**Background**

University laboratories that study navigation and machine vision need a wheeled research robot that carries its own cameras and their experiments. A small firm of machinists and electronics fitters builds it to order, one customer at a time, 25 a year. It works indoors on hard floors.

**Goals**

- Travel in any direction without turning its body, so that sensors and payload keep their bearing. The cameras always face the way it travels, with endless turning at 90 degrees/s.
- Carry a 20 kg payload at 1.25 m/s, climb 1:12 ramps and cross 5 mm cable strips.
- Sense obstacles all round, at bearings no more than 20 degrees apart.
- Hold three cameras for stereo, spaced at least 120 mm across and 150 mm in height, with every lens at least 900 mm up, to see over tables.
- Run for four hours on a charge.
- From full speed on a level floor, stop within 1 m of pressing an emergency stop. A stop must be in reach from every side.
- Let one person push it away when its power is dead.

**Constraints**

- Pass a 900 mm doorway at any heading, hanging leads included. Height up to 1,400 mm.
- Up to 160 kg without payload, for the delivery van's tail lift.
- Charge from the laboratories' 36 V chargers.
- The turning head's mounting has four M6 threads on an 80 mm circle, to take the laboratories' own heads.
- Upper surfaces take a 200 N hand load.
- One person must be able to change a battery with the payload in place. Electronics and drive parts must be reached without moving the cameras, which would lose their calibration.
- Parts and labour up to 20,000 euros a robot. Special tooling for the whole product up to 3,000 euros. One fitter assembles it with hand tools.

**Design reasoning**

**What the brief loads onto the floor**

1. I budget 120 kg, but my sum of the pieces comes nearer 137 kg, so loads use 157 kg with payload. A 1:12 ramp needs 157 × 9.81 × 0.083 = 128 N, plus about 31 N of rolling resistance. That makes 159 N steady. Crossing a 5 mm strip with the two most heavily loaded wheels at once needs 1,071 N × 31 mm = 33 N m at 200 mm wheels.

**Any direction with two motors**

2. Three wheels are all driven by one motor and all steered by another, through belts. The body keeps its bearing.
   - Two driven wheels and a castor cost less, but the body must turn to change direction.
   - Three independent wheels need six gearmotors and six amplifiers where this needs two of each. The cost aim rules them out.

3. Each wheel stands directly under its steering axis. Turning on the spot scrubs the tyres: at most 0.8 × 1,540 N × 15.5 mm mean arm = 19 N m.

**Keeping a tall robot on three wheels**

4. The steering axes stand 432 mm apart, exactly 54 belt teeth, so all three pulleys and keys line up alike. The tipping edge is 125 mm from the centre, or 114 mm with the payload at its offset place. I estimate the loaded centre of mass at 386 mm, so a wheel lifts at 9.81 × 114 / 386 = 2.9 m/s². The drive is limited to 400 N, at most 2.55 m/s². Steering at 90 degrees/s at full speed adds 1.25 × 1.57 = 1.96 m/s² sideways, and hard braking in the turn makes 3.2 in all, which lifts a wheel. So while it steers at speed, the controller holds the drive to 250 N and slows down for fast turns, to 0.7 m/s at 90 degrees/s, on level floor too, since no sensor tells it of a ramp. Across a 1:12 ramp that makes 1.10 + 0.81 = 1.91 m/s² sideways and 250 / 157 = 1.59 along, or 2.5 in all.

5. That margin puts the batteries between the wheels, from 91 mm up. On the electronics plate they would raise the centre of mass by 94 mm, and a wheel would lift at 2.3 m/s².

**Getting torque down to a wheel that turns endlessly**

6. No wire enters a wheel module. A C45 inner shaft runs through a hollow C45 spindle to a hardened mitre pair. A cross shaft and a 06B chain on 14-tooth sprockets then lead down one fork leg to the axle.

| Axis | Needs | Has |
|---|---|---|
| Rolling, all wheels | 16 N m steady, 33 peak | 300 W motor, 15 × 40/24 = 25:1; 18 rated, 40 peak |
| Steering, all wheels | 19 N m of scrub plus the wheels' torque in reaction: 35 N m steady, 52 peak | 100 W motor, 96 × 50/24 = 200:1; 40 rated, 60 peak |

   At 3,000 rpm these give 1.26 m/s and 90 degrees/s.

7. The hardest belt pull is the steering's: 60 × 24/50 / 0.0306 m = 940 N. The 20 mm high-power belts are chosen for 1,100 N. An 80 mm idler on the belt's back gives each pinion nearly 120 degrees of wrap, almost 8 teeth.

8. Under full braking one wheel can carry two thirds of the weight, about 1,000 N, and take 27 N m.
   - The chain then pulls 27 / 0.0214 = 1,260 N; 06B breaks near 8,900 N.
   - The 6004 axle bearing on the chain side takes half of the 1,000 N and 1,260 × 106/88 N of chain pull, 2.0 kN in all. Its static rating is about 5 kN.
   - The 270 N at the floor puts about 1.6 kN on a spindle bearing. The opposed 32007 pair carries far more and can be preloaded free of play.
   - The mitre teeth see 1,600 N / (9 × 1.68 × 0.35 mm²), about 300 MPa, and the sprocket keys about 260 MPa. These are the tightest links.

9. The wheels' torque reacts on the steering, so both motors have spring brakes. The steering's holds 0.3 × 200 = 60 N m against 25 to 31 N m from the drive's. Latching levers, reached through slots in the wheel wells, release them for pushing.

**Cameras that follow the wheels**

10. A third belt, 1:1 from one spindle, turns a central column in two 35 × 62 bearings, one on the electronics plate and one under the deck. A separate head motor would need its own amplifier and control. A 12-way slip ring under the column carries the camera leads, and a silicone hose turns its rotor without forcing it off line. The head flange has the 80 mm circle.

11. Three 25 mm posts carry the deck at 910 mm. The stand above puts the lenses at 1,053, 1,108 and 1,247 mm, spaced 144 mm across and up to 194 mm in height. The head sweeps the deck, so the payload goes on four M6 nuts in the lid below.

**Body, power and stopping**

12. A 690 mm drum holds 24 ultrasonic transducers at 15 degrees: three boards of eight. Skirts close the battery bays, and liners close the wheel wells.

13. Three 12 V, 38 Ah lead batteries give 36 V and 1,368 Wh. Electronics at 100 W and level driving at about 65 W use 660 Wh in four hours. The mass limit allows lead, which costs least.

14. Four stop buttons, one on the deck's rim and three on the lid's, a third of a circle apart, open one loop. The deck's button is up to 615 mm in from the body's edge, and the head can stand in the way, so it can't serve every side. The loop drops the contactor, disables the amplifiers and sets both brakes, while the logic stays on. Power and signal leads rise through separate grommets clear of the belts.

**Making 25 a year with little tooling**

- Plates are laser-cut 6061 and drilled in jigs. The main plate's three housing seats are milled in one set-up, which keeps the steering axes parallel.
- Hangers, spacers and pillars are all sawn from 20 mm square bar. A dowel keeps each square to its sheet.
- Covers are 2 mm 5052, laser-cut and rolled. The roller leaves short flats between two radii, so the skirts are drawn with them.
- Fork legs, crowns and chain covers are milled. Castings would use up the tooling money.
- Shafts and spindles are turned C45, with both spindle cone seats cut in one chucking.
- The tyre needs the only mould. Rubber is bonded to the hub and keyed into two grooves and eight holes.
- Gearmotors, pulleys, belts, gears, chains, bearings, amplifiers, cards, transducers and cameras are bought.

**Assembly and service**

1. Build the three wheel modules on the bench.
2. Hang the floor from the main plate, fit liners and gearmotors, then raise the modules from below and bolt them from above.
3. Key on the pulleys and lay on the steering belt.
4. Lower the electronics plate with the column. Lay on the column belt, then the drive belt.
5. Tension the belts and set the wheels parallel at the spindle flanges. Their 6.6 mm holes on a 56 mm circle give 0.6 degrees each way.
6. Fit slip ring, posts and batteries, and wire up.
7. Fit covers, drum, lid, deck and head. Test the stop loop with all its buttons and with the bumper, which isn't in the model yet, and calibrate the cameras.

For service, a skirt comes off with six screws, once the video lead that loops outside is unplugged or swung aside. With its leads and hold-down off, the battery lifts over the tray's rim and slides out. The lid slides up the posts and rests on three screws about 218 mm higher. Those screws, moved to the pillars, hold the drum 169 mm up. A new belt passes through the 37 mm gap under the column once the slip ring is dropped.

**Check against the brief**

- Any direction, cameras facing travel, endless turning at 90 degrees/s: met, turning that fast at up to 0.7 m/s.
- 1.25 m/s with 20 kg: met, 1.26. Ramp: met, 159 N against 180 N rated. Strips: met at peak torque, 33 against 40 N m. The mitre teeth and sprocket keys under full braking must be worked out for fatigue before release, then tested; if they fall short, gears and keys must grow.
- Sensing: met, 15 degrees of the 20 allowed.
- Cameras: met, 144 and 194 mm against 120 and 150, lowest lens 1,053 mm against 900.
- Four hours: to be tested; the estimate uses half the capacity.
- Stop within 1 m: to be tested. The brake's 250 N on 182 kg, spinning parts included, gives about 0.6 m. Down a 1:12 ramp it grows to about 1.2 m.
- Stop in reach: met. The lid's buttons stand 285 mm from the centre and the body's edge 345 mm, so halfway between two buttons the nearest is √(285² + 345² − 285 × 345) = 319 mm away.
- Pushing by hand: to be tested with both levers latched, since the drag of the gearboxes driven backwards isn't known.
- Doorway: met, about 750 mm of 900 over the looped leads. Height: met, 1,269 mm of 1,400.
- Mass: met, about 137 kg of 160; to be weighed.
- 36 V: three 12 V batteries in series match it, but the buyer must say whether the chargers' plug, current and charging curve suit the 10 A socket and lead batteries. The 80 mm circle: met, four M6 threads.
- Hand load: tipping met; 200 N on the lid's rim tips with 44 N m against 168 N m. The sag of lid and deck is to be tested.
- Battery change with payload in place: met, 12 kg slid out at the side. Electronics and drive parts without moving the cameras: met, but the payload must come off before the lid rises.
- One fitter with hand tools: not shown. Bearings, clinch nuts and standoffs need a press or must come fitted, and a support for raising the modules has to be worked out.
- Cost and tooling: not costed. Parts and labour must be priced against 20,000 euros, mould and jigs against 3,000. Two motors, cut plate, sawn bar and lead batteries serve them.

Weak spots: the model that follows has no bumper, so obstacles that the sonars miss are found by contact. A sensing bumper round the foot of the body must open the stop loop, and come off with the skirts so that the batteries still slide out; its give and the speed allowed near people have to be worked out together, since braking from full speed takes 0.6 m and the doorway leaves 75 mm a side. A payload under the deck has only 283 mm of height, and 251 mm below the stop button.

To the buyer: the missing bumper holds up the release, because people will work beside this robot.

design.py (build123d, millimetres) builds the pieces and their assembly, and ends with product, the parts list, where each made piece names the folder of its shop programs. Its other words: bodies: what moves as one, the first standing still; joins: how the copies of a body hold; joints: a tree, each at 0 in the pose drawn; stops: copies that meet at the end of a range; couples: gears, screws, belts and cables; rolls: how it runs on the floor; cables: drawn only; order: each copy with the way it comes from, and how far; show: about six seconds of the product at work; along: threaded on before the wire is fixed; carries: the load of its use; yearly: how many are made in a year; spec: the ratings, loads, sizes and flows of such a product; drives: what moves each axis; tools: tool points with their payload. Part 1 of 4:

FILE: design.py
"""Synchro-drive research robot: three steered and driven wheels, a ring of 24 sonars, and a turning head with three cameras."""

import functools
import math
from typing import NamedTuple

from build123d import *


# ---------------------------------------------------------------- body
BODY_R = 345
SHEET = 2
LOBE_R = 340  # inside of the skirts
CORNER_R = 34
SKIRT_FLAT = 3  # the roller leaves a flat between two radii
WELL_R = 122  # lobe side of the well liners
LINER_FLARE = 53  # the liners go so far round each corner, so that the skirts pull straight off
CORNER_CIRCLE = math.hypot(LOBE_R - CORNER_R, SKIRT_FLAT)
CORNER_AT = 60 - math.degrees(math.asin((WELL_R + CORNER_R) / CORNER_CIRCLE))  # from the middle of a lobe
SEAM = 1
FLOOR_Z, FLOOR_T = 75, 10
MAIN_Z, MAIN_T = 365, 12
MAIN_TOP = MAIN_Z + MAIN_T
DRUM_Z = 420
PLATE_T = 5
UPPER_Z = 495  # electronics plate
UPPER_TOP = UPPER_Z + PLATE_T
UPPER_R = 341
LID_Z = 612
LID_TOP = LID_Z + PLATE_T
DECK_Z, DECK_T, DECK_R = 900, 10, 295
DECK_TOP = DECK_Z + DECK_T
POST_D, POST_R, POST_AT = 25, 272, (315, 75, 195)  # they stand on the main plate, and lid and drum slide up them for service
REST_AT, REST_Z = 108, 820  # a knurled screw in each post carries the raised lid; moved to the pillars' upper threads, the three carry drum and lid
BAR = 20  # square bar of hangers, spacers and pillars
DOWEL_D, DOWEL_L, DOWEL_AT = 3, 10, (-6, 6)  # it keeps each bar square to its sheet
WELL_AT = (270, 30, 150)
LOBE_AT = tuple(a + 60 for a in WELL_AT)
HEADING = 235  # of wheels and cameras
SONARS, SONAR_Z, SONAR_D, SONAR_HOLE = 24, 572, 38, 42
VALANCE_R, VALANCE_HALF, VALANCE_H, VALANCE_SCREW_Z = 335, 25.5, 48, 402
SKIRT_ROOM = 4  # the main plate closes each well against fingers, but for this slot
VENT, VENT_R = (50, 8), 55  # slots in the floor
SPACER_AT = [a + b for a in WELL_AT for b in (-16, 16)]
PILLAR_AT = [22.5 + 60 * k for k in range(6)]
BAR_SAG = 0.15  # a flat bar meets a rolled sheet at its corners
FELT_T, FELT_INSET = 1.5, 8  # the drum slides on a strip of felt on each pillar
PILLAR_R = BODY_R - SHEET - FELT_T - BAR / 2 - BAR_SAG
DRUM_SCREW_Z = (528, 584)
LINER_SCREW_Z = (130, 320)
HANGER_AT = (118, 242)  # round the wheel's axis, from outward
SKIRT_SCREW_AT = (-13, 0, 13)
PLAQUE, PLAQUE_Z = (86, 34, 1), 270
PULL_TAB = (10, 70)
VIDEO_AT, VIDEO_Z = 224, [473 + 24 * k for k in range(3)]  # sockets in the drum
VIDEO_NOTCH, VIDEO_NOTCH_R = 28, 288  # they rise through the upper plate's rim with the drum
SPINDLE_WINDOW_D = 140  # the pulleys lift out through the upper plate
DECK_STOP, LID_STOP, STOP_D, STOP_PANEL_T = (270, 130), (285, 103), 22, 5  # radius and bearing of the stop buttons; the lid has three, a third of a circle apart
PAYLOAD_R, PAYLOAD_GRID = 170, 200  # the load is screwed to the lid, over a wheel and clear of the head

# ---------------------------------------------------------------- belts, 8 mm pitch
PITCH, BELT_W = 8, 20
BELT_BACK, BELT_LAND = 1.9, 0.7  # from the pitch line
WHEEL_CIRCLE = 54 * PITCH / math.sqrt(3)  # the steering axes stand 54 belt teeth apart
STEER_TEETH, DRIVE_TEETH, PINION_TEETH = 50, 40, 24
STEER_BELT_Z, COLUMN_BELT_Z, DRIVE_BELT_Z = 409, 432, 458
STEER_BELT_TEETH, COLUMN_BELT_TEETH, DRIVE_BELT_TEETH = 225, 115, 216
PULLEY_HUB_D, PULLEY_HUB_H, PULLEY_BORE = 60, 14, 32
PULLEY_FLANGE, PULLEY_FLANGE_T = 4, 1  # past the pitch line, on both sides of each belt
CLAMP_SCREW = Pos(-23, 10, -9) * Rot(-90, 0, 0)
FLAG_R, FLAG_GAP, SENSOR_H = 48, 1.5, 10  # the head of a screw in one pulley passes over the home sensor
IDLER_D, IDLER_FLANGE_D = 80, 88
MOTOR_AT = (267.5, 126.5)  # in the corner of a lobe
MOTOR_FACE = 19  # below its belt
MOTOR_PLATE_T, MOTOR_PILOT, MOTOR_NOTCH_R, MOTOR_WAY = 8, 45, 43, 30
MOTOR_FEET = [(303, 72), (205, -2), (211, 141)]
JACK_X, JACK_L = 279, 40  # a screw in the motor plate's edge pushes the idler's T-nut along its slot
MOTOR_PLATE_OUTLINE = [(JACK_X, 22), (JACK_X, 54), (315, 58), (312, 128), (283, 170), (246, 165), (227, 150), (198, 160), (194, -14), (222, -14)]
IDLER_SLOT_AT, IDLER_SLOT = (245, 40), (44, 10.3)
T_NUT, T_NUT_NECK, T_NUT_H = 15, 9.7, 12  # DIN 508, for a 10 slot
COLUMN_SLOT_AT = (WHEEL_CIRCLE / 2, 56)
COLUMN_TURN = 360 / STEER_TEETH * (WHEEL_CIRCLE / PITCH % 1)  # the part of a tooth by which the column's keys lead the spindles'
DRIVE_GEARING, STEER_GEARING = 15, 96
LEVER_Z, LEVER_AT, LEVER_SWING = 161, 138, 20  # each brake's release lever reaches into the next wheel well
LEVER_SLOT, LEVER_SLOT_AT = (27, 9), 268

# ---------------------------------------------------------------- wheel module; x is forward, the chain is on the -y side
WHEEL_D, WHEEL_W, RIM_D, TYRE_EDGE = 200, 62, 148, 12
AXLE_Z = WHEEL_D / 2
WEB_T, DISH_D, BOSS_D = 10, 134, 44
COLLAR_D = 25  # the hub bears on the inner rings of two 6004, and its keyway runs out open through both collars
RIM_GROOVE_D, RIM_GROOVE = 142, (12, 22)  # the tyre is keyed into two grooves and a ring of holes
END_FLOAT = 0.5  # of the bearings away from the chain
CHAIN_PITCH, SPROCKET_TEETH, SPROCKET_L, SPROCKET_T = 9.525, 14, 15, 5.3  # ISO 606 chain 06B
SPROCKET_R, CHAIN_PLATE_H = CHAIN_PITCH / 2 / math.sin(math.pi / SPROCKET_TEETH), 8.2
CHAIN_SPAN = 14 * CHAIN_PITCH
CROSS_Z = AXLE_Z + CHAIN_SPAN
FORK_W, FORK_GAP, LEG_T = 68, 76, 15
LEG_IN = FORK_GAP / 2
CROWN_Z, CROWN_TOP = 204, 288
GEAR_ROOM_D, PILOT_D = 46, 44
MITRE_MODULE, MITRE_TEETH, MITRE_FACE, MITRE_FRONT, MITRE_BACK, MITRE_HUB_D = 2, 20, 9, 15, 37, 34
SHAFT_D, AXLE_D, SHIM_T, END_WASHER_T = 15, 20, 2, 3
SPROCKET_Y = 50
COVER_H, COVER_WALL, COVER_BOSS_D, GASKET_T = 22, 3, 14, 1.5
GASKET_SQUEEZED = 0.8 * GASKET_T
COVER_SCREWS = [(0, 45), (0, 88)]
SHOE_T, SHOE_L, SHOE_H, SHOE_END, SHOE_Z = 5.4, 36, 18.4, 3.5, 9.65  # a screw in each side of the cover pushes a shoe into the chain
SHOE_TRACK, SHOE_SINK, SHOE_CORNER_R = (19, SHOE_L + 1), 1.5, 3  # each shoe slides in a recess in the cover, which keeps it when the chain is slack
EAR_X, EAR_L, EAR_ROOT, SHOE_SCREW_L = 44, 22, 60, 30
LEG_SCREWS = [(x, z - AXLE_Z) for x in (-26, 26) for z in (212, 265)]
LEG_DOWELS = [(x, 279 - AXLE_Z) for x in (-26, 26)]
SPINDLE_FLANGE_T, SPINDLE_PCD = 8, 56
HOUSING_Z, HOUSING_TOP, HOUSING_D, HOUSING_PCD = 304, 381, 80, 100
HOUSING_FLANGE_T = 14
TAPER_Z = (312, 363)  # the two 32007 bearings
SPINDLE_TOP = 453
BEARINGS = {"6002": (15, 32, 9), "6004": (20, 42, 12), "6902": (15, 28, 7), "6007": (35, 62, 14)}  # all sealed on both sides
SHAFT_SEAT, SEAT, CUP_SEAT = 0.01, 0.02, 0.06  # interference of inner rings (k5), outer rings (N7), and the tapered cups in aluminium
FOOT_BEARING_Z = CROSS_Z + MITRE_BACK + SHIM_T
SHAFT_TURN = -90 + 180 / MITRE_TEETH  # a gap of the upright mitre gear faces its mate

# ---------------------------------------------------------------- column and head; x is the way the cameras look
COLUMN_D, COLUMN_BORE, COLUMN_Z = 55, 20, 414
BEARING_CUP_PILOT, BEARING_CUP_PCD = 104, 120
LOWER_CUP_Z, UPPER_CUP_Z = UPPER_TOP - 2, DECK_Z + 2
FLANGE_Z, FLANGE_TOP, FLANGE_D, FLANGE_PCD = 897, 912, 100, 80
SLIP_RING_D, SLIP_RING_PCD = 30, 42
HOSE_BORE, HOSE_GRIP, HOSE_SQUEEZE = 16, 12, 0.4  # a soft hose turns the slip ring's rotor and lets it float
ROTOR_TOP, ROTOR_SOCKET, ROTOR_PLUG = MAIN_TOP + HOSE_GRIP, (10, 8), (13, 20)  # the camera leads unplug here, so that the ring drops out for a belt
ARM_T, ARM_W, ARM_REACH, ARM_HOLE = 8, 48, 175, 48
FOOT_Z, FOOT_T = FLANGE_TOP + ARM_T, 5
FOOT_TOP = FOOT_Z + FOOT_T
FOOT_OUTLINE = [(190, 108), (82, 108), (82, -45), (25, -45), (25, -102), (170, -102), (190, -82)]
FOOT_SCREWS = [(x, y) for x in (100, 160) for y in (-13, 13)]
STAND_Y = 97  # outer faces of the camera brackets
UPRIGHT_X, UPRIGHT_W, UPRIGHT_H, UPRIGHT_T = 82, 106, 297, 5
BOX_X, BOX_W, BOX_H, BOX_DEPTH = 140, 70, 151, 60
BOX_WALL, BOX_SIDE, BOX_CORNER_R = 6, 4, 11
UPRIGHT_FEET = [(x, -75) for x in (50, 72, 94, 116)]
BOX_FEET = [(x, y) for x in (128, 152) for y in (48, 74)]
BRACKET_L, BRACKET_W, BRACKET_H, BRACKET_T = 110, 50, 34, 3
BRACKET_BOLTS, BRACKET_BOLT_DROP, CAMERA_PIN_X = (-45, -23), 22, 14
CAMERA_Y = STAND_Y - BRACKET_W / 2
CAMERAS_AT = [(128, -CAMERA_Y, 1223), (148, -CAMERA_Y, 1029), (114, CAMERA_Y, 1084)]  # their feet
CAMERA_FRONT, CAMERA_BACK, LENS_Z = 16, -108, 24

# ---------------------------------------------------------------- supply and electronics
BATTERY, BATTERY_X = (197, 165, 170), 218
PAD_T = 4
BATTERY_Z = FLOOR_Z + FLOOR_T + SHEET + PAD_T
BATTERY_TOP = BATTERY_Z + BATTERY[2]
BATTERY_POST = (-78, 60)
TRAY_SCREWS = [(x, y) for x in (-80, 80) for y in (-64, 64)]
TRAY_ROOM, TRAY_TAPE = 2.5, (3, 60, 9)  # on each side of a battery, with a strip of foam in it
TIE_X, TIE_Y = 222, 94
POWER_WAY, SIGNAL_WAY, WAY_D = (255, -35), (252, -108), 30
PANEL_X, PANEL_W, PANEL_H, PANEL_Z = 306, 176, 72, 326
PANEL_HOLES = {"reset": (-72, 12), "host": (-53, 12), "breaker": (-32, 12), "charge": (5, 20), "video": (38, 12)}
PANEL_BOLTS = [(294, y) for y in (-62, 62)]
WINDOW, WINDOW_R = (168, 58), 8
PANEL_GROMMET_Y, GROMMET_HOLE = 70, 12
TETHER_WAY, STOP_WAY = (24, -44), (64, 290)  # through the lid
CAGE_L, CAGE_W, CAGE_H, MOUNT_H = 190, 136, 72, 10
CAGE_MOUNTS = [(x, y) for x in (-60, 60) for y in (-40, 40)]
GUIDE, GUIDE_X, GUIDE_Z, GROOVE = (150, 60, 11), 15, 36, (2, 2.5)
GUIDE_SCREWS = [(-55, 9), (55, 9)]
CARD, CARD_X, CARD_STEP = (165, 114.3, 1.6), 2.5, 18  # STD bus cards
BACKPLANE_SCREWS = [(y, z) for y in (-48, 48) for z in (27, 45)]
BOARD_T, STANDOFF_L = 1.6, 14
BOARD_Z = UPPER_Z + STANDOFF_L
SONAR_BOARD, STOP_BOARD, BOARD_INSET = (90, 150), (100, 100), 5
SONAR_PLUGS = [(39, -45.5 + 13 * k) for k in range(8)]
SONAR_BUS_PLUG = (-37, 0)
STOP_PLUGS = {"supply": (-40, -30), "contactor": (-40, -6), "host": (-42, 28), "deck stop": (42, -28), "lid stop": (42, -12), "charger": (42, 4), "reset": (42, 22),
              "drive brake": (-16, -42), "steering brake": (8, -42), "drive enable": (-18, 43), "steering enable": (0, 43)}
AMPLIFIER, CONVERTER, CONTACTOR, POWER_BLOCK = (76, 129, 25), (60, 110, 22), (38, 64, 40), (30, 70, 24)
UNIT_FOOT_T, UNIT_EAR = 3, 5

# ---------------------------------------------------------------- places
FLIP = Rot(180, 0, 0)
ACROSS = Rot(90, 0, 0) * Rot(0, 0, 90)  # a shaft laid toward -y, its keyway up
WELLS = [Rot(0, 0, a) for a in WELL_AT]
LOBES = [Rot(0, 0, a) for a in LOBE_AT]
DRIVE_LOBE, REAR_LOBE, STEER_LOBE = LOBES
HEAD = Rot(0, 0, HEADING)
COLUMN_PLACE = HEAD * Rot(0, 0, COLUMN_TURN)
LOW = (Align.CENTER, Align.CENTER, Align.MIN)
HIGH = (Align.CENTER, Align.CENTER, Align.MAX)


def polar(r, degrees):
    return r * math.cos(math.radians(degrees)), r * math.sin(math.radians(degrees))


def point(place, x=0, y=0, z=0):
    return (place * Pos(x, y, z)).position


def on(spots, z=0):
    return [Pos(x, y, z) for x, y in spots]


def circle_of(count, pcd, z=0, first=0):
    return on([polar(pcd / 2, first + 360 * k / count) for k in range(count)], z)


def radial(r, degrees, z):
    """On a cylinder about the z axis, facing out."""
    return Rot(0, 0, degrees) * Pos(r, 0, z) * Rot(0, 90, 0)


def each(frames, places):
    return [frame * place for frame in frames for place in places]


def moved(places, z, flip=False):
    return [place * Pos(0, 0, z) * (FLIP if flip else Location()) for place in places]


AXES = [Pos(*polar(WHEEL_CIRCLE, a)) for a in WELL_AT]
MODULES = [axis * HEAD for axis in AXES]
WELL_AXES = each(WELLS, [Pos(WHEEL_CIRCLE, 0)])
HANGERS = each(WELL_AXES, [Rot(0, 0, a) * Pos(WELL_R + BAR / 2, 0) * Rot(0, 0, 180) for a in HANGER_AT])
SPACERS = [Rot(0, 0, a) * Pos(VALANCE_R - BAR / 2 - BAR_SAG, 0) for a in SPACER_AT]
PILLARS = [Rot(0, 0, a) * Pos(PILLAR_R, 0) for a in PILLAR_AT]
POSTS = on(polar(POST_R, a) for a in POST_AT)
HANGER_DOWELS, SPACER_DOWELS, PILLAR_DOWELS = (each(bars, [Pos(*DOWEL_AT)]) for bars in (HANGERS, SPACERS, PILLARS))
REST = radial(POST_D / 2, REST_AT, REST_Z - MAIN_TOP)
STOPS = on([polar(*DECK_STOP), *(polar(LID_STOP[0], LID_STOP[1] + 120 * k) for k in range(3))])
PAYLOAD = WELLS[2] * Pos(PAYLOAD_R, 0)
PAYLOAD_NUTS = each([PAYLOAD], on((sx * PAYLOAD_GRID / 2, sy * PAYLOAD_GRID / 2) for sx in (-1, 1) for sy in (-1, 1)))
BATTERIES = each(LOBES, [Pos(BATTERY_X, 0)])
TIES = each(LOBES, on([(TIE_X, -TIE_Y), (TIE_X, TIE_Y)]))
WAYS = each(LOBES, on([POWER_WAY, SIGNAL_WAY]))
HOUSING_BOLTS = circle_of(6, HOUSING_PCD, first=30)
SPINDLE_BOLTS = circle_of(4, SPINDLE_PCD, first=45)
CUP_BOLTS = circle_of(4, BEARING_CUP_PCD, first=45)
FLANGE_BOLTS = circle_of(4, FLANGE_PCD, first=45)
SLIP_RING_BOLTS = circle_of(3, SLIP_RING_PCD, first=90)
MOTOR_BOLTS = circle_of(4, 63, first=45)
MOTOR_FRAMES = [DRIVE_LOBE * Pos(0, 0, DRIVE_BELT_Z - MOTOR_FACE), STEER_LOBE * Pos(0, 0, STEER_BELT_Z - MOTOR_FACE)]
DRIVE_MOTOR, STEER_MOTOR = each(MOTOR_FRAMES, [Pos(*MOTOR_AT)])
HOME_SENSOR = WELL_AXES[0] * Rot(0, 0, 180)
HOME_SCREWS = on([(64, 0), (74, 0)])
LEGS = [Rot(0, 0, a) * Pos(0, -LEG_IN, AXLE_Z) * Rot(90, 0, 0) for a in (0, 180)]
CAGE = REAR_LOBE * Pos(160, -20, UPPER_TOP + MOUNT_H) * Rot(0, 0, 90)
GUIDES = [Pos(GUIDE_X, 0, GUIDE_Z) * Rot(0, 0, a) * Pos(0, CAGE_W / 2 - SHEET, 0) * Rot(90, 0, 0) for a in (0, 180)]
CARDS = [CAGE * Pos(CARD_X, 0, GUIDE_Z + k * CARD_STEP) for k in (-1, 0, 1)]
BACKPLANE_BOLTS = [Pos(-CAGE_L / 2, y, z) * Rot(0, -90, 0) for y, z in BACKPLANE_SCREWS]
AMPLIFIERS = each([DRIVE_LOBE, STEER_LOBE], [Pos(160, 0, UPPER_TOP)])
CONVERTER_AT = WELLS[0] * Pos(140, 0, UPPER_TOP)
CONTACTOR_AT = STEER_LOBE * Pos(245, 105, UPPER_TOP)
POWER_BLOCK_AT = STEER_LOBE * Pos(218, -20, UPPER_TOP)
SONAR_BOARDS = each(WELLS, [Pos(245, 0, BOARD_Z)])
STOP_BOARD_AT = DRIVE_LOBE * Pos(252, 102, BOARD_Z)
PANEL = REAR_LOBE * Pos(PANEL_X, 0, MAIN_Z - PANEL_H / 2) * Rot(90, 0, 0) * Rot(0, -90, 0)
PANEL_PARTS = {name: REAR_LOBE * Pos(PANEL_X, y, PANEL_Z) * Rot(0, 90, 0) for name, (y, _) in PANEL_HOLES.items()}
PANEL_GROMMET = REAR_LOBE * Pos(PANEL_X, PANEL_GROMMET_Y, PANEL_Z) * Rot(0, 90, 0)
VIDEO_SOCKETS = [radial(BODY_R, VIDEO_AT, z) for z in VIDEO_Z]
SONAR_PLACES = [radial(BODY_R, 360 * k / SONARS, SONAR_Z) for k in range(SONARS)]
DRUM_SCREWS = [radial(BODY_R, a, z) for a in PILLAR_AT for z in DRUM_SCREW_Z]
SKIRT_SCREWS = [radial(LOBE_R + SHEET, a, z) for z in (MAIN_Z + MAIN_T / 2, FLOOR_Z + FLOOR_T / 2) for a in SKIRT_SCREW_AT]
LINER_SCREWS = [radial(WELL_R - SHEET, a, z) * FLIP for a in HANGER_AT for z in LINER_SCREW_Z]
VALANCE_SCREWS = [radial(VALANCE_R + SHEET, a - WELL_AT[0], VALANCE_SCREW_Z) for a in SPACER_AT[:2]]
UPRIGHT = Pos(UPRIGHT_X, -STAND_Y, FOOT_TOP + UPRIGHT_H / 2) * Rot(90, 0, 0)
HEAD_BOX = Pos(BOX_X, STAND_Y - BRACKET_T, FOOT_TOP + BOX_H / 2) * Rot(90, 0, 0)
CAMERAS = [Pos(*at) for at in CAMERAS_AT]
BRACKETS = [CAMERAS[0] * FLIP, CAMERAS[1] * FLIP, CAMERAS[2] * Rot(0, 180, 0)]
BRACKET_HOLES = [Pos(x, BRACKET_W / 2, BRACKET_BOLT_DROP) * Rot(-90, 0, 0) for x in BRACKET_BOLTS]


def ears(size):
    return on([(0, s * (size[1] / 2 - UNIT_EAR)) for s in (-1, 1)])


def corners(size):
    return on([(sx * (size[0] / 2 - BOARD_INSET), sy * (size[1] / 2 - BOARD_INSET)) for sx in (-1, 1) for sy in (-1, 1)])


def level(places, z):
    return [Pos(p.position.X, p.position.Y, z) for p in places]


def seen_from(frame, places):
    return [frame.inverse() * place for place in places]


UNIT_SCREWS = each(AMPLIFIERS, ears(AMPLIFIER)) + each([CONVERTER_AT], ears(CONVERTER)) + each([CONTACTOR_AT], ears(CONTACTOR)) + each([POWER_BLOCK_AT], ears(POWER_BLOCK))
BOARD_SCREWS = each(SONAR_BOARDS, corners(SONAR_BOARD)) + each([STOP_BOARD_AT], corners(STOP_BOARD))

# ---------------------------------------------------------------- features that many pieces share
THREAD_PITCH = {3: 0.5, 4: 0.7, 5: 0.8, 6: 1, 8: 1.25, 12: 1.5}  # M12 is the cable gland's fine thread
TAP_DRILL = {3: 2.5, 4: 3.3, 5: 4.2, 6: 5, 8: 6.8, 12: 10.5}
CLEAR = {3: 3.4, 4: 4.5, 5: 5.5, 6: 6.6, 8: 9}
EDGE = 0.5  # lead-in chamfer


class Holes(NamedTuple):
    """Equal holes. Each place is a mouth, with its z pointing out of the metal."""
    d: float
    places: list
    depth: float
    tapped: bool = False
    blind: bool = False
    sink: float = 0
    reamed: bool = False

    @property
    def drill_d(self):
        return TAP_DRILL[self.d] if self.tapped else self.d - 0.2 * self.reamed

    @property
    def drill_depth(self):
        return self.depth + self.blind * (math.ceil(3 * THREAD_PITCH[self.d]) if self.tapped else 1)


def drill(sets):
    for holes in sets:
        with Locations(*holes.places):
            Cylinder(holes.d / 2, holes.depth, align=HIGH, mode=Mode.SUBTRACT)
            if holes.blind:
                Cylinder(holes.drill_d / 2, holes.drill_depth, align=HIGH, mode=Mode.SUBTRACT)
                with Locations((0, 0, -holes.drill_depth)):
                    Cone(0, holes.drill_d / 2, 0.3 * holes.drill_d, align=HIGH, mode=Mode.SUBTRACT)
            if holes.sink:
                Cone(holes.d / 2, holes.sink / 2, (holes.sink - holes.d) / 2, align=HIGH, mode=Mode.SUBTRACT)


class Round(NamedTuple):
    """A turned shape along z: where it starts, then (diameter, up to z) outside and inside."""
    start: float
    outside: list
    inside: list = []
    edge: float = EDGE

    @property
    def end(self):
        return self.outside[-1][1]

    def contour(self, inner=False):
        """(r, z) from start to end, every outside corner chamfered but those of a groove."""
        steps, way = (self.inside, -1) if inner else (self.outside, 1)
        grooves = [] if inner else [k for k in range(1, len(steps) - 1) if steps[k - 1][0] > steps[k][0] < steps[k + 1][0]]
        line, z0 = [], self.start
        for k, (d, z1) in enumerate(steps):
            r = d / 2
            before, after = (not 0 <= n < len(steps) or way * (d - steps[n][0]) > 0 and n not in grooves for n in (k - 1, k + 1))
            line += [(r - way * self.edge, z0), (r, z0 + self.edge)] if before and self.edge else [(r, z0)]
            line += [(r, z1 - self.edge), (r - way * self.edge, z1)] if after and self.edge else [(r, z1)]
            z0 = z1
        return line


def half_section(points):
    with BuildSketch(Plane.XZ) as section:
        with BuildLine():
            Polyline(*points, close=True)
        make_face()
    return section.sketch


def turn(shape):
    inner = shape.contour(True) if shape.inside else [(0, shape.start), (0, shape.end)]
    revolve(half_section(shape.contour() + inner[::-1]), Axis.Z)


class Key(NamedTuple):
    """A DIN 6885 A key on the +x side of a shaft."""
    shaft_d: float
    width: float
    length: float
    z: float

    @property
    def floor(self):
        return self.shaft_d / 2 - {5: 3, 6: 3.5}[self.width]

    @property
    def roof(self):
        return self.floor + self.width + 0.3

    @property
    def place(self):
        return Pos(self.floor, 0, self.z) * Rot(0, 90, 0)


def key_seats(keys):
    for key in keys:
        with BuildSketch(Plane(key.place)) as slot:
            SlotOverall(key.length, key.width)
        extrude(slot.sketch, key.width, mode=Mode.SUBTRACT)


def keyway(key):
    Box(key.roof, key.width, 200, align=(Align.MIN, Align.CENTER, Align.CENTER), mode=Mode.SUBTRACT)


class Rolled(NamedTuple):
    """A strip standing on z = 0. Its left face starts at a point and heading, and goes on by (length,) or (radius, degrees to the left)."""
    start: tuple
    heading: float
    moves: list
    height: float
    t: float = SHEET

    def stations(self):
        at, heading = Vector(*self.start), self.heading
        for move in self.moves:
            yield at, heading, move
            if len(move) == 1:
                at = at + Vector(*polar(move[0], heading))
            else:
                side = math.copysign(90, move[1])
                at = at + Vector(*polar(move[0], heading + side)) + Vector(*polar(move[0], heading + move[1] - side))
                heading += move[1]


def rolled_section(strip):
    with BuildSketch() as section:
        with BuildLine():
            ends = []
            for out in (0, strip.t):
                face = []
                for at, heading, move in strip.stations():
                    first = at + Vector(*polar(out, heading - 90))
                    if len(move) == 1:
                        face.append(Line(first, first + Vector(*polar(move[0], heading))))
                    else:
                        face.append(JernArc(first, polar(1, heading), move[0] + math.copysign(out, move[1]), move[1]))
                ends.append((face[0] @ 0, face[-1] @ 1))
            for a, b in zip(*ends):
                Line(a, b)
        make_face()
    return section.sketch


def arc_strip(r, first, degrees, height, t=SHEET):
    return Rolled(polar(r, first), first + 90, [(r, degrees)], height, t)


class Folded(NamedTuple):
    """A base on z = 0 with flanges {side in degrees: height}; a negative height folds down. Sizes are outside; the inside radius is so many thicknesses."""
    length: float
    width: float
    t: float
    flanges: dict
    radius: float = 1

    @property
    def bend(self):
        return self.t * (1 + self.radius)

    def reach(self, side):
        return (self.length if side % 180 == 0 else self.width) / 2

    def flat(self, side):
        return self.reach(side) - self.bend * (side % 360 in self.flanges)


def flange_section(sheet, side):
    t, r, x, height = sheet.t, sheet.bend, sheet.flat(side), sheet.flanges[side]
    up = (lambda z: z) if height > 0 else (lambda z: t - z)
    way = math.copysign(1, height)
    with BuildSketch(Plane.XZ.offset(-sheet.flat(side + 90))) as section:
        with BuildLine():
            RadiusArc((x, up(0)), (x + r, up(r)), -way * r)
            Polyline((x + r, up(r)), (x + r, up(abs(height))), (x + r - t, up(abs(height))), (x + r - t, up(r)))
            RadiusArc((x + r - t, up(r)), (x, up(t)), way * (r - t))
            Line((x, up(t)), (x, up(0)))
        make_face()
    return section.sketch.rotate(Axis.Z, side)


def fold(sheet):
    with Locations((-sheet.flat(180), -sheet.flat(270))):
        Box(sheet.flat(0) + sheet.flat(180), sheet.flat(90) + sheet.flat(270), sheet.t, align=Align.MIN)
    for side in sheet.flanges:
        extrude(flange_section(sheet, side), sheet.flat(side + 90) + sheet.flat(side - 90), dir=(*polar(1, side - 90), 0))


def plate(outline, t, holes):
    with BuildPart() as piece:
        extrude(outline, t)
        drill(holes)
    return piece.part


def turned(shape, holes=(), keys=()):
    with BuildPart() as piece:
        turn(shape)
        key_seats(keys)
        drill(holes)
    return piece.part


def folded(sheet, holes):
    with BuildPart() as piece:
        fold(sheet)
        drill(holes)
    return piece.part


def rolled(strip, holes):
    with BuildPart() as piece:
        extrude(rolled_section(strip), strip.height, dir=(0, 0, 1))
        drill(holes)
    return piece.part


def pierced(d, places, z=0):
    """Holes through a curved sheet whose lower edge stands at z."""
    return Holes(d, [Pos(0, 0, -z) * place * Pos(0, 0, 1) for place in places], SHEET + 3)


# ================================================================ frame
def lobed_outline():
    with BuildSketch() as outline:
        Circle(LOBE_R)
        with Locations(*WELL_AXES):
            Circle(WELL_R, mode=Mode.SUBTRACT)
            Rectangle(LOBE_R, 2 * WELL_R, align=(Align.MIN, Align.CENTER), mode=Mode.SUBTRACT)
        fillet([v for v in outline.vertices() if abs(math.hypot(v.X, v.Y) - LOBE_R) < 0.01 and abs(v.Y) > 1], CORNER_R + 1)
    return outline.sketch


def rim_holes(z):
    return Holes(5, each(LOBES, [radial(LOBE_R, a, z) for a in SKIRT_SCREW_AT]), 13, tapped=True, blind=True)


def floor_plate_outline():
    with BuildSketch() as outline:
        add(lobed_outline())
        with Locations(*BATTERIES):  # windows under the trays
            RectangleRounded(170, 100, 20, mode=Mode.SUBTRACT)
        with PolarLocations(VENT_R, 9):
            SlotOverall(*VENT, mode=Mode.SUBTRACT)
    return outline.sketch


FLOOR_PLATE_HOLES = [
    Holes(CLEAR[8], moved(HANGERS, FLOOR_T), FLOOR_T),
    Holes(6, moved(TIES, FLOOR_T), FLOOR_T, tapped=True),
    Holes(5, each(BATTERIES, on(TRAY_SCREWS, FLOOR_T)), FLOOR_T, tapped=True),
    Holes(12, [Pos(0, 0, FLOOR_T)], FLOOR_T, tapped=True),  # for the tether's gland
    rim_holes(FLOOR_T / 2),
]


def make_floor_plate():
    return plate(floor_plate_outline(), FLOOR_T, FLOOR_PLATE_HOLES)


def main_plate_outline():
    x, y = polar(CORNER_CIRCLE, CORNER_AT)
    slot_end, slot_side = x - SKIRT_FLAT - SHEET, y + CORNER_R + SKIRT_ROOM
    motor_lobes = [DRIVE_LOBE, STEER_LOBE]
    with BuildSketch() as outline:
        Circle(VALANCE_R + SHEET)
        with Locations(*each(LOBES, [Pos(slot_end, 0)])):
            Rectangle(LOBE_R, 2 * slot_side, align=(Align.MIN, Align.CENTER), mode=Mode.SUBTRACT)
        add(lobed_outline())
        with Locations(*each(motor_lobes, [Pos(*MOTOR_AT) * Rot(0, 0, MOTOR_WAY)])):  # the gearmotors slide out through these
            Circle(MOTOR_NOTCH_R, mode=Mode.SUBTRACT)
            Rectangle(100, 2 * MOTOR_NOTCH_R, align=(Align.MIN, Align.CENTER), mode=Mode.SUBTRACT)
        with Locations(*each(motor_lobes, [Pos(slot_end, y)])):
            Rectangle(100, slot_side - y, align=Align.MIN, mode=Mode.SUBTRACT)
        with Locations(*each(LOBES, [Pos(140, 0)])):
            Circle(55, mode=Mode.SUBTRACT)
        with Locations(*WAYS):
            Circle(WAY_D / 2, mode=Mode.SUBTRACT)
        with Locations(WELLS[2] * Pos(*COLUMN_SLOT_AT)):
            SlotOverall(*IDLER_SLOT, rotation=90, mode=Mode.SUBTRACT)
        Circle(SLIP_RING_D / 2 + 0.25, mode=Mode.SUBTRACT)
    return outline.sketch


HOUSING_SEATS = Holes(HOUSING_D, moved(AXES, 0, flip=True), MAIN_T, sink=HOUSING_D + 2 * EDGE, reamed=True)
MAIN_PLATE_HOLES = [
    Holes(CLEAR[8], moved(each(WELL_AXES, HOUSING_BOLTS) + HANGERS + POSTS, 0, flip=True), MAIN_T),
    Holes(CLEAR[6], moved(SPACERS, 0, flip=True), MAIN_T),
    Holes(DOWEL_D, moved(HANGER_DOWELS + SPACER_DOWELS, 0, flip=True), MAIN_T, reamed=True),
    Holes(CLEAR[5], moved(each([REAR_LOBE], on(PANEL_BOLTS)), 0, flip=True), MAIN_T),
    Holes(8, moved(each([DRIVE_LOBE, STEER_LOBE], on(MOTOR_FEET)), 0, flip=True), MAIN_T, tapped=True),
    Holes(4, moved(SLIP_RING_BOLTS + each([HOME_SENSOR], HOME_SCREWS), 0, flip=True), MAIN_T, tapped=True),
]


def make_main_plate():
    return plate(main_plate_outline(), MAIN_T, [HOUSING_SEATS, *MAIN_PLATE_HOLES, rim_holes(MAIN_T / 2)])


def bar_holes(length, m, across, dowel_on_top=False):
    """A thread in each end, M5 threads across, on the +x face, and the dowel's hole."""
    dowel = Pos(*DOWEL_AT, length) if dowel_on_top else Pos(*DOWEL_AT) * FLIP
    return [Holes(m, [Pos(0, 0, length), FLIP], 2 * m + 3, tapped=True, blind=True), Holes(5, [radial(BAR / 2, 0, z) for z in across], 13, tapped=True, blind=True),
            Holes(DOWEL_D + 0.1, [dowel], DOWEL_L / 2, blind=True)]


def bar(length, holes):
    with BuildPart() as piece:
        Box(BAR, BAR, length, align=LOW)
        drill(holes)
    return piece.part


HANGER_Z = FLOOR_Z + FLOOR_T
HANGER_L, SPACER_L, PILLAR_L, POST_L = MAIN_Z - HANGER_Z, UPPER_Z - MAIN_TOP, LID_Z - UPPER_TOP, DECK_Z - MAIN_TOP
HANGER_HOLES = bar_holes(HANGER_L, 8, [z - HANGER_Z for z in LINER_SCREW_Z], dowel_on_top=True)
SPACER_HOLES = bar_holes(SPACER_L, 6, [VALANCE_SCREW_Z - MAIN_TOP])
PILLAR_HOLES = bar_holes(PILLAR_L, 6, [z - UPPER_TOP for z in DRUM_SCREW_Z])
POST_HOLES = [Holes(8, [Pos(0, 0, POST_L), FLIP], 19, tapped=True, blind=True), Holes(5, [REST], 13, tapped=True, blind=True)]


def make_hanger():
    return bar(HANGER_L, HANGER_HOLES)


def make_spacer():
    return bar(SPACER_L, SPACER_HOLES)


def make_pillar():
    return bar(PILLAR_L, PILLAR_HOLES)


def pillar_pad_outline():
    """Across the pillar by up it, from its foot."""
    with BuildSketch() as outline:
        with Locations((0, PILLAR_L / 2)):
            RectangleRounded(BAR, PILLAR_L - 2 * FELT_INSET, 5)
        with Locations(*[(0, z - UPPER_TOP) for z in DRUM_SCREW_Z]):
            Circle(CLEAR[5] / 2, mode=Mode.SUBTRACT)
    return outline.sketch


def make_pillar_pad():
    return plate(pillar_pad_outline(), FELT_T, [])


def make_post():
    with BuildPart() as post:
        Cylinder(POST_D / 2, POST_L, align=LOW)
        drill(POST_HOLES)
    return post.part


def upper_plate_outline():
    with BuildSketch() as outline:
        Circle(UPPER_R)
        Circle(BEARING_CUP_PILOT / 2 + 0.25, mode=Mode.SUBTRACT)
        with Locations(*WAYS):
            Circle(WAY_D / 2, mode=Mode.SUBTRACT)
        with Locations(*each([DRIVE_LOBE, STEER_LOBE], [Pos(*IDLER_SLOT_AT)]), WELLS[2] * Pos(*COLUMN_SLOT_AT) * Rot(0, 0, 90)):  # a key reaches the idlers' screws through these
            SlotOverall(*IDLER_SLOT, mode=Mode.SUBTRACT)
        with Locations(*AXES):  # air rises through these to the electronics too
            Circle(SPINDLE_WINDOW_D / 2, mode=Mode.SUBTRACT)
        with Locations(Rot(0, 0, VIDEO_AT) * Pos(UPPER_R, 0)):
            RectangleRounded(2 * (UPPER_R - VIDEO_NOTCH_R), VIDEO_NOTCH, 8, mode=Mode.SUBTRACT)
    return outline.sketch


POST_WAYS = Holes(POST_D + 1.5, moved(POSTS, PLATE_T), PLATE_T)
UPPER_PLATE_HOLES = [
    POST_WAYS,
    Holes(CLEAR[6], moved(SPACERS + PILLARS + CUP_BOLTS, PLATE_T), PLATE_T),
    Holes(4, level(UNIT_SCREWS + each([CAGE], on(CAGE_MOUNTS)), PLATE_T), PLATE_T, tapped=True),
    Holes(4.2, level(BOARD_SCREWS, PLATE_T), PLATE_T),
    Holes(DOWEL_D, moved(PILLAR_DOWELS, PLATE_T), PLATE_T, reamed=True),
]


def make_upper_plate():
    return plate(upper_plate_outline(), PLATE_T, UPPER_PLATE_HOLES)


def lid_outline():
    with BuildSketch() as outline:
        Circle(BODY_R)
        Circle(COLUMN_D / 2 + 1.5, mode=Mode.SUBTRACT)
        with Locations(TETHER_WAY, STOP_WAY):
            Circle(GROMMET_HOLE / 2, mode=Mode.SUBTRACT)
    return outline.sketch


LID_HOLES = [Holes(CLEAR[6], moved(PILLARS, PLATE_T), PLATE_T, sink=13.5), POST_WAYS, Holes(STOP_D + 0.5, moved(STOPS[1:], PLATE_T), PLATE_T)]
CLINCH_HOLES = Holes(8.7, moved(PAYLOAD_NUTS, PLATE_T), PLATE_T)  # for M6 self-clinching nuts


def make_lid():
    return plate(lid_outline(), PLATE_T, [*LID_HOLES, CLINCH_HOLES])


def deck_outline():
    with BuildSketch() as outline:
        Circle(DECK_R)
        Circle(BEARING_CUP_PILOT / 2 + 0.25, mode=Mode.SUBTRACT)
    return outline.sketch


DECK_HOLES = [Holes(CLEAR[8], moved(POSTS, DECK_T), DECK_T, sink=18), Holes(CLEAR[6], moved(CUP_BOLTS, DECK_T), DECK_T, sink=13.5), Holes(STOP_D + 0.5, moved(STOPS[:1], DECK_T), DECK_T)]
STOP_RECESS = Holes(36, moved(STOPS[:1], 0, flip=True), DECK_T - STOP_PANEL_T)  # for the button's nut


def make_deck():
    return plate(deck_outline(), DECK_T, [*DECK_HOLES, STOP_RECESS])


# ================================================================ covers
def skirt_strip():
    """Round a lobe, from the widest point of one corner to that of the other."""
    x, y = polar(CORNER_CIRCLE, CORNER_AT)
    half = CORNER_AT - math.degrees(math.atan(SKIRT_FLAT / (LOBE_R - CORNER_R)))
    side = [(SKIRT_FLAT,), (CORNER_R, 90 - half), (SKIRT_FLAT,)]
    return Rolled((x - SKIRT_FLAT, -y - CORNER_R), 0, [*side, (LOBE_R, 2 * half), *side], DRUM_Z - SEAM - FLOOR_Z)


def liner_strip():
    """About the steering axis: a half round that flares out into the two corners."""
    x, y = polar(CORNER_CIRCLE, 60 - CORNER_AT)
    flare, straight = (CORNER_R + SHEET, -LINER_FLARE), (x - WHEEL_CIRCLE,)
    dx, dy = polar(flare[0], LINER_FLARE - 90)
    return Rolled((straight[0] + dx, y + dy), 180 + LINER_FLARE, [flare, straight, (WELL_R - SHEET, 180), straight, flare], MAIN_Z - SEAM - FLOOR_Z)


SKIRT_HOLES = [pierced(CLEAR[5], SKIRT_SCREWS, FLOOR_Z)]
LINER = liner_strip()
LINER_HOLES = [pierced(CLEAR[5], LINER_SCREWS, FLOOR_Z)]
LINER_SLOT = radial(WELL_R - SHEET / 2, LEVER_SLOT_AT, LEVER_Z - FLOOR_Z)
VALANCE = arc_strip(VALANCE_R, -VALANCE_HALF, 2 * VALANCE_HALF, VALANCE_H)
VALANCE_HOLES = [pierced(CLEAR[5], VALANCE_SCREWS, MAIN_TOP)]
DRUM_SEAM_AT = 112.5  # welded and dressed
DRUM = arc_strip(BODY_R - SHEET, DRUM_SEAM_AT, 360, LID_Z - DRUM_Z)
DRUM_HOLES = [pierced(SONAR_HOLE, SONAR_PLACES, DRUM_Z), pierced(CLEAR[5], DRUM_SCREWS, DRUM_Z), pierced(PANEL_HOLES["video"][1] + 0.5, VIDEO_SOCKETS, DRUM_Z)]
PLAQUE_HALF = math.degrees(PLAQUE[0] / 2 / (LOBE_R + SHEET))
PLAQUE_STRIP = arc_strip(LOBE_R + SHEET, -PLAQUE_HALF, 2 * PLAQUE_HALF, *PLAQUE[1:])


def make_skirt():
    return rolled(skirt_strip(), SKIRT_HOLES)


def make_rear_skirt():  # with a window for the switch panel
    with BuildPart() as skirt:
        add(make_skirt())
        with BuildSketch(Plane.YZ.offset(PANEL_X)):
            with Locations((0, PANEL_Z - FLOOR_Z)):
                RectangleRounded(*WINDOW, WINDOW_R)
        extrude(amount=BODY_R - PANEL_X, mode=Mode.SUBTRACT)
    return skirt.part


def make_well_liner():  # with a slot for a brake's release handle
    with BuildPart() as liner:
        add(rolled(LINER, LINER_HOLES))
        with BuildSketch(Plane(LINER_SLOT)):
            SlotOverall(*LEVER_SLOT, rotation=90)
        extrude(amount=2 * SHEET, both=True, mode=Mode.SUBTRACT)
    return liner.part


def make_valance():
    return rolled(VALANCE, VALANCE_HOLES)


def make_drum():
    with BuildPart() as drum:
        with BuildSketch():
            Circle(BODY_R)
            Circle(BODY_R - SHEET, mode=Mode.SUBTRACT)
        extrude(amount=DRUM.height)
        drill(DRUM_HOLES)
    return drum.part


def make_rating_plate():
    return rolled(PLAQUE_STRIP, [])


def pull_tab_outline():
    with BuildSketch() as outline:
        with Locations((PULL_TAB[1] / 2 - 8, 0)):
            SlotOverall(PULL_TAB[1], PULL_TAB[0])
        Circle(CLEAR[5] / 2, mode=Mode.SUBTRACT)
    return outline.sketch


def make_pull_tab():
    return plate(pull_tab_outline(), SHEET, [])


# ================================================================ batteries and switch panel
TRAY = Folded(*(side + 2 * (TRAY_ROOM + SHEET) for side in BATTERY[:2]), SHEET, {0: 16, 90: 16, 180: 16, 270: 16})
TRAY_HOLES = [Holes(CLEAR[5], on(TRAY_SCREWS, SHEET), SHEET)]
HOLD_DOWN = Folded(24, 2 * TIE_Y + 14, SHEET, {0: 12, 180: 12})
HOLD_DOWN_HOLES = [Holes(CLEAR[6], on([(0, -TIE_Y), (0, TIE_Y)], SHEET), SHEET)]
SWITCH_PANEL = Folded(PANEL_W, PANEL_H, SHEET, {90: 22, 270: -25, 0: -24, 180: -24})
SWITCH_PANEL_HOLES = [Holes(PANEL_HOLES[name][1] + 0.5, seen_from(PANEL, [place]), SHEET) for name, place in PANEL_PARTS.items()]
SWITCH_PANEL_HOLES += [Holes(CLEAR[5], seen_from(PANEL, each([REAR_LOBE], on(PANEL_BOLTS, MAIN_Z))), SHEET), Holes(GROMMET_HOLE, seen_from(PANEL, [PANEL_GROMMET]), SHEET)]


def make_battery_tray():
    return folded(TRAY, TRAY_HOLES)


def battery_pad_outline():
    with BuildSketch() as outline:
        RectangleRounded(BATTERY[0] - 4, BATTERY[1] - 4, 6)
        with Locations(*TRAY_SCREWS):
            Circle(6, mode=Mode.SUBTRACT)
    return outline.sketch


def make_battery_pad():
    return plate(battery_pad_outline(), PAD_T, [])


def make_hold_down():
    return folded(HOLD_DOWN, HOLD_DOWN_HOLES)


def make_switch_panel():
    return folded(SWITCH_PANEL, SWITCH_PANEL_HOLES)


# ================================================================ wheel module
def above_crown(steps):
    return [(d, z - CROWN_TOP) for d, z in steps]


STEER_PULLEY_Z = STEER_BELT_Z - 2 - PULLEY_HUB_H
TOP_BEARING_Z = SPINDLE_TOP - BEARINGS["6902"][2]
# Seats for a 42 x 62 lip seal and two 32007 bearings
HOUSING = Round(0, [(HOUSING_D, MAIN_Z - HOUSING_FLANGE_T - HOUSING_Z), (116, MAIN_Z - HOUSING_Z), (HOUSING_D - 0.04, HOUSING_TOP - HOUSING_Z)],
                [(62 - CUP_SEAT, TAPER_Z[0] + 18 - HOUSING_Z), (55, TAPER_Z[1] - HOUSING_Z), (62 - CUP_SEAT, HOUSING_TOP - HOUSING_Z)])
HOUSING_HOLES = [Holes(8, moved(HOUSING_BOLTS, MAIN_Z - HOUSING_Z), HOUSING_FLANGE_T, tapped=True)]
# Seats for the 32007 cones, a KMK 7 nut and the pulley's clamp hub outside, a 6002 and a 6902 inside
SPINDLE = Round(FOOT_BEARING_Z - CROWN_TOP,
                above_crown([(PILOT_D - 0.04, CROWN_TOP), (FORK_W, CROWN_TOP + SPINDLE_FLANGE_T), (42, TAPER_Z[0]), (35, STEER_PULLEY_Z), (PULLEY_BORE, SPINDLE_TOP)]),
                above_crown([(32 - SEAT, FOOT_BEARING_Z + 9), (22, TOP_BEARING_Z), (28 - SEAT, SPINDLE_TOP)]))
SPINDLE_THREAD = (35, 1.5, HOUSING_TOP - 2 - CROWN_TOP, STEER_PULLEY_Z - CROWN_TOP)
SPINDLE_HOLES = [Holes(CLEAR[6], moved(SPINDLE_BOLTS, 0, flip=True), SPINDLE_FLANGE_T)]  # their play lets the wheels be set exactly parallel; a spanner reaches the hexagon heads under the housing
STEER_KEY = Key(PULLEY_BORE, 5, 28, STEER_BELT_Z + 1 - CROWN_TOP)
# The three shafts are measured from the crossing of their axes
DRIVE_PULLEY_Z = SPINDLE_TOP + SHIM_T
PULLEY_L = BELT_W + 6
INNER_SHAFT = Round(MITRE_FRONT, [(SHAFT_D, FOOT_BEARING_Z + 9 - CROSS_Z), (18, TOP_BEARING_Z - CROSS_Z), (SHAFT_D, DRIVE_PULLEY_Z + PULLEY_L - 0.5 - CROSS_Z)])
GEAR_KEY = Key(SHAFT_D, 5, 18, (MITRE_FRONT + MITRE_BACK) / 2)
PULLEY_KEY = Key(SHAFT_D, 5, 20, DRIVE_PULLEY_Z + PULLEY_L / 2 - CROSS_Z)
SPROCKET_KEY = Key(SHAFT_D, 5, 12, SPROCKET_Y + SPROCKET_L / 2 - 0.5)
WHEEL_KEY = Key(AXLE_D, 6, 50, 0)
SHAFT_END = SPROCKET_Y + SPROCKET_L - 0.5
CROSS_BEARING_Y = MITRE_BACK + SHIM_T
CROSS_SHAFT = Round(-CROSS_BEARING_Y - 9 - END_FLOAT, [(SHAFT_D, END_FLOAT - CROSS_BEARING_Y), (19, MITRE_FRONT), (SHAFT_D, SHAFT_END)])
AXLE = Round(END_FLOAT + 0.5 - SPROCKET_Y, [(AXLE_D, SPROCKET_Y - 0.5), (SHAFT_D, SHAFT_END)])


def end_threads(*places):
    return [Holes(6, list(places), 16, tapped=True, blind=True)]


INNER_SHAFT_HOLES = end_threads(Pos(0, 0, INNER_SHAFT.end))
CROSS_SHAFT_HOLES = end_threads(Pos(0, 0, SHAFT_END), Pos(0, 0, CROSS_SHAFT.start) * FLIP)
AXLE_HOLES = end_threads(Pos(0, 0, SHAFT_END), Pos(0, 0, AXLE.start) * FLIP)
END_WASHER = Round(0, [(26, END_WASHER_T)], [(CLEAR[6], END_WASHER_T)], 0)
HUB = Round(END_FLOAT - LEG_IN, [(COLLAR_D, -WHEEL_W / 2), (RIM_D, -RIM_GROOVE[1]), (RIM_GROOVE_D, -RIM_GROOVE[0]), (RIM_D, RIM_GROOVE[0]), (RIM_GROOVE_D, RIM_GROOVE[1]), (RIM_D, WHEEL_W / 2), (COLLAR_D, LEG_IN)],
            [(AXLE_D + 0.02, LEG_IN)])
RIM_HOLES = [Holes(7, [radial(RIM_D / 2, 45 * k, 0) for k in range(8)], 5, blind=True)]


def make_spindle_housing():
    return turned(HOUSING, HOUSING_HOLES)


def make_spindle():
    return turned(SPINDLE, SPINDLE_HOLES, [STEER_KEY])


def make_inner_shaft():
    return turned(INNER_SHAFT, INNER_SHAFT_HOLES, [GEAR_KEY, PULLEY_KEY])


def make_cross_shaft():
    return turned(CROSS_SHAFT, CROSS_SHAFT_HOLES, [GEAR_KEY, SPROCKET_KEY])


def make_axle():
    return turned(AXLE, AXLE_HOLES, [WHEEL_KEY, SPROCKET_KEY])


def make_end_washer():
    return turned(END_WASHER)


def make_wheel_hub():
    with BuildPart() as hub:
        turn(HUB)
        with BuildSketch(Plane.XY.offset(WEB_T / 2), Plane.YX.offset(WEB_T / 2)):
            Circle(DISH_D / 2)
            Circle(BOSS_D / 2, mode=Mode.SUBTRACT)
        extrude(amount=WHEEL_W, mode=Mode.SUBTRACT)
        keyway(WHEEL_KEY)
        drill(RIM_HOLES)
    return hub.part


def make_tyre():
    with BuildPart() as tyre:
        with BuildSketch(Plane.XZ) as section:
            with Locations((WHEEL_D / 2, 0)):
                Rectangle((WHEEL_D - RIM_GROOVE_D) / 2, WHEEL_W - 2 * EDGE, align=(Align.MAX, Align.CENTER))
                Rectangle((WHEEL_D - DISH_D) / 2 + 5, WEB_T, align=(Align.MAX, Align.CENTER))
            fillet(section.vertices().group_by(Axis.X)[-1], TYRE_EDGE)
        revolve(axis=Axis.Z)
        add(make_wheel_hub(), mode=Mode.SUBTRACT)
    return tyre.part


IN_CROWN = Pos(0, 0, -CROWN_Z)
CROWN_H = CROWN_TOP - CROWN_Z
CROWN_SIDES = [IN_CROWN * leg for leg in LEGS]
CROWN_PILOT = Holes(PILOT_D, [Pos(0, 0, CROWN_H)], CROWN_TOP - CROSS_Z, sink=PILOT_D + 2 * EDGE, reamed=True)
CROWN_ROOM = Holes(GEAR_ROOM_D, [CROWN_SIDES[0] * Pos(0, CHAIN_SPAN)], FORK_GAP)

CROWN_HOLES = [
    Holes(6, moved(SPINDLE_BOLTS, CROWN_H), 14, tapped=True, blind=True),
    Holes(6, each(CROWN_SIDES, on(LEG_SCREWS)), 14, tapped=True, blind=True),
    Holes(6, each(CROWN_SIDES, on(LEG_DOWELS)), 9, blind=True, reamed=True),
]


def make_crown():
    with BuildPart() as crown:
        Box(FORK_W, FORK_GAP, CROWN_H, align=LOW)
        drill([CROWN_ROOM, CROWN_PILOT, *CROWN_HOLES])
    return crown.part


def leg_outline():
    with BuildSketch() as outline:
        Circle(FORK_W / 2)
        Rectangle(FORK_W, CROWN_TOP - AXLE_Z, align=(Align.CENTER, Align.MIN))
        fillet(outline.vertices().group_by(Axis.Y)[-1], 3)
    return outline.sketch


LEG_SEATS = [Holes(42 + SEAT, [FLIP], 12, sink=42 + 2 * EDGE, reamed=True), Holes(32 - SEAT, [Pos(0, CHAIN_SPAN) * FLIP], CROSS_BEARING_Y + 9 - LEG_IN, sink=32 + 2 * EDGE, reamed=True)]  # the 6004 slides (H7), the 6002 is pressed
LEG_WINDOWS = [Holes(36, [FLIP], LEG_T), Holes(28, [Pos(0, CHAIN_SPAN) * FLIP], LEG_T)]
LEG_COUNTERBORES = Holes(11, on(LEG_SCREWS, LEG_T), 7)
LEG_HOLES = [
    Holes(CLEAR[6], moved(on(LEG_SCREWS), 0, flip=True), LEG_T),
    Holes(6.02, moved(on(LEG_DOWELS), 0, flip=True), LEG_T, reamed=True),
    Holes(5, moved(on(COVER_SCREWS), 0, flip=True), LEG_T, tapped=True),
]


def make_fork_leg():
    return plate(leg_outline(), LEG_T, [*LEG_SEATS, *LEG_WINDOWS, LEG_COUNTERBORES, *LEG_HOLES])


def cover_outline(inset=0):
    with BuildSketch() as outline:
        with Locations((0, CHAIN_SPAN / 2)):
            SlotCenterToCenter(CHAIN_SPAN, FORK_W - 2 * inset, rotation=90)
    return outline.sketch


def eared_outline():
    with BuildSketch() as outline:
        add(cover_outline())
        side = [(FORK_W / 2, -EAR_ROOT / 2), (EAR_X, -EAR_L / 2), (EAR_X, EAR_L / 2), (FORK_W / 2, EAR_ROOT / 2)]
        with Locations((0, CHAIN_SPAN / 2)):
            Polygon(*side, *[(-x, -y) for x, y in side], align=None)
        fillet([v for v in outline.vertices() if abs(v.Y - CHAIN_SPAN / 2) < EAR_ROOT], 12)
    return outline.sketch


def cover_room():
    with BuildSketch() as room:
        add(cover_outline(COVER_WALL))
        with Locations(*COVER_SCREWS):
            Circle(COVER_BOSS_D / 2, mode=Mode.SUBTRACT)
    return room.sketch


COVER_HOLES = [Holes(CLEAR[5], moved(on(COVER_SCREWS), 0, flip=True), COVER_H)]
SHOE_SIDES = [Pos(0, CHAIN_SPAN / 2, SHOE_Z) * Rot(0, 0, a) for a in (0, 180)]
EAR_HOLES = [Holes(6, each(SHOE_SIDES, [radial(EAR_X, 0, 0)]), EAR_X - FORK_W / 2 + COVER_WALL, tapped=True)]
SHOE_BACK = SPROCKET_R + CHAIN_PLATE_H / 2 + SHOE_T
SHOE_SEAT = Holes(6.2, [radial(0, 0, SHOE_H / 2)], 2)


def shoe_tracks():
    with BuildSketch() as tracks:
        with Locations(*level(each(SHOE_SIDES, [Pos(FORK_W / 2 - COVER_WALL - SHOE_TRACK[0] / 2, 0)]), 0)):
            RectangleRounded(*SHOE_TRACK, SHOE_CORNER_R + 0.5)
    return tracks.sketch


def make_chain_cover():
    with BuildPart() as cover:
        extrude(eared_outline(), COVER_H)
        extrude(cover_room(), COVER_H - COVER_WALL, mode=Mode.SUBTRACT)
        extrude(shoe_tracks(), COVER_H - COVER_WALL + SHOE_SINK, mode=Mode.SUBTRACT)
        drill(COVER_HOLES + EAR_HOLES)
    return cover.part


def shoe_outline():
    """Its back is on x = 0, and its arched face bears on the chain's plates."""
    with BuildSketch() as outline:
        with BuildLine():
            Polyline((-SHOE_END, -SHOE_L / 2), (0, -SHOE_L / 2), (0, SHOE_L / 2), (-SHOE_END, SHOE_L / 2))
            ThreePointArc((-SHOE_END, SHOE_L / 2), (-SHOE_T, 0), (-SHOE_END, -SHOE_L / 2))
        make_face()
        fillet(outline.vertices().group_by(Axis.X)[-1], SHOE_CORNER_R)
    return outline.sketch


def make_chain_shoe():
    return plate(shoe_outline(), SHOE_H + SHOE_SINK, [SHOE_SEAT])


def cover_gasket_outline():
    with BuildSketch() as outline:
        add(cover_outline())
        with Locations((0, 0), (0, CHAIN_SPAN)):
            Circle(22, mode=Mode.SUBTRACT)
        with Locations(*COVER_SCREWS):
            Circle(CLEAR[5] / 2, mode=Mode.SUBTRACT)
    return outline.sketch


def make_cover_gasket():
    return plate(cover_gasket_outline(), GASKET_T, [])


# ================================================================ motor mounts and idlers
def motor_plate_outline():
    with BuildSketch() as outline:
        with BuildLine():
            Polyline(*MOTOR_PLATE_OUTLINE, close=True)
        make_face()
        fillet(outline.vertices(), 8)
        with Locations(MOTOR_AT):
            Circle(MOTOR_PILOT / 2 + 0.15, mode=Mode.SUBTRACT)
        with Locations(IDLER_SLOT_AT):
            SlotOverall(*IDLER_SLOT, mode=Mode.SUBTRACT)
    return outline.sketch


MOTOR_PLATE_HOLES = [Holes(CLEAR[8], on(MOTOR_FEET, MOTOR_PLATE_T), MOTOR_PLATE_T), Holes(CLEAR[6], each([Pos(*MOTOR_AT, MOTOR_PLATE_T)], MOTOR_BOLTS), MOTOR_PLATE_T),
                     Holes(4, [Pos(0, IDLER_SLOT_AT[1]) * radial(JACK_X, 0, MOTOR_PLATE_T / 2)], JACK_X - IDLER_SLOT_AT[0] - IDLER_SLOT[0] / 2 + 1, tapped=True)]


def sleeve(outside):
    return Round(0, outside, [(8.5, outside[-1][1])], 0.3)


DRIVE_SPACER, STEER_SPACER = (sleeve([(18, z - MOTOR_FACE - MAIN_TOP)]) for z in (DRIVE_BELT_Z, STEER_BELT_Z))
IDLER_FOOT, COLUMN_IDLER_FOOT = MOTOR_FACE + 1 - MOTOR_PLATE_T, COLUMN_BELT_Z + 1 - MAIN_TOP
IDLER_POST, COLUMN_IDLER_POST = (sleeve([(20, foot), (SHAFT_D, foot + 17.5)]) for foot in (IDLER_FOOT, COLUMN_IDLER_FOOT))
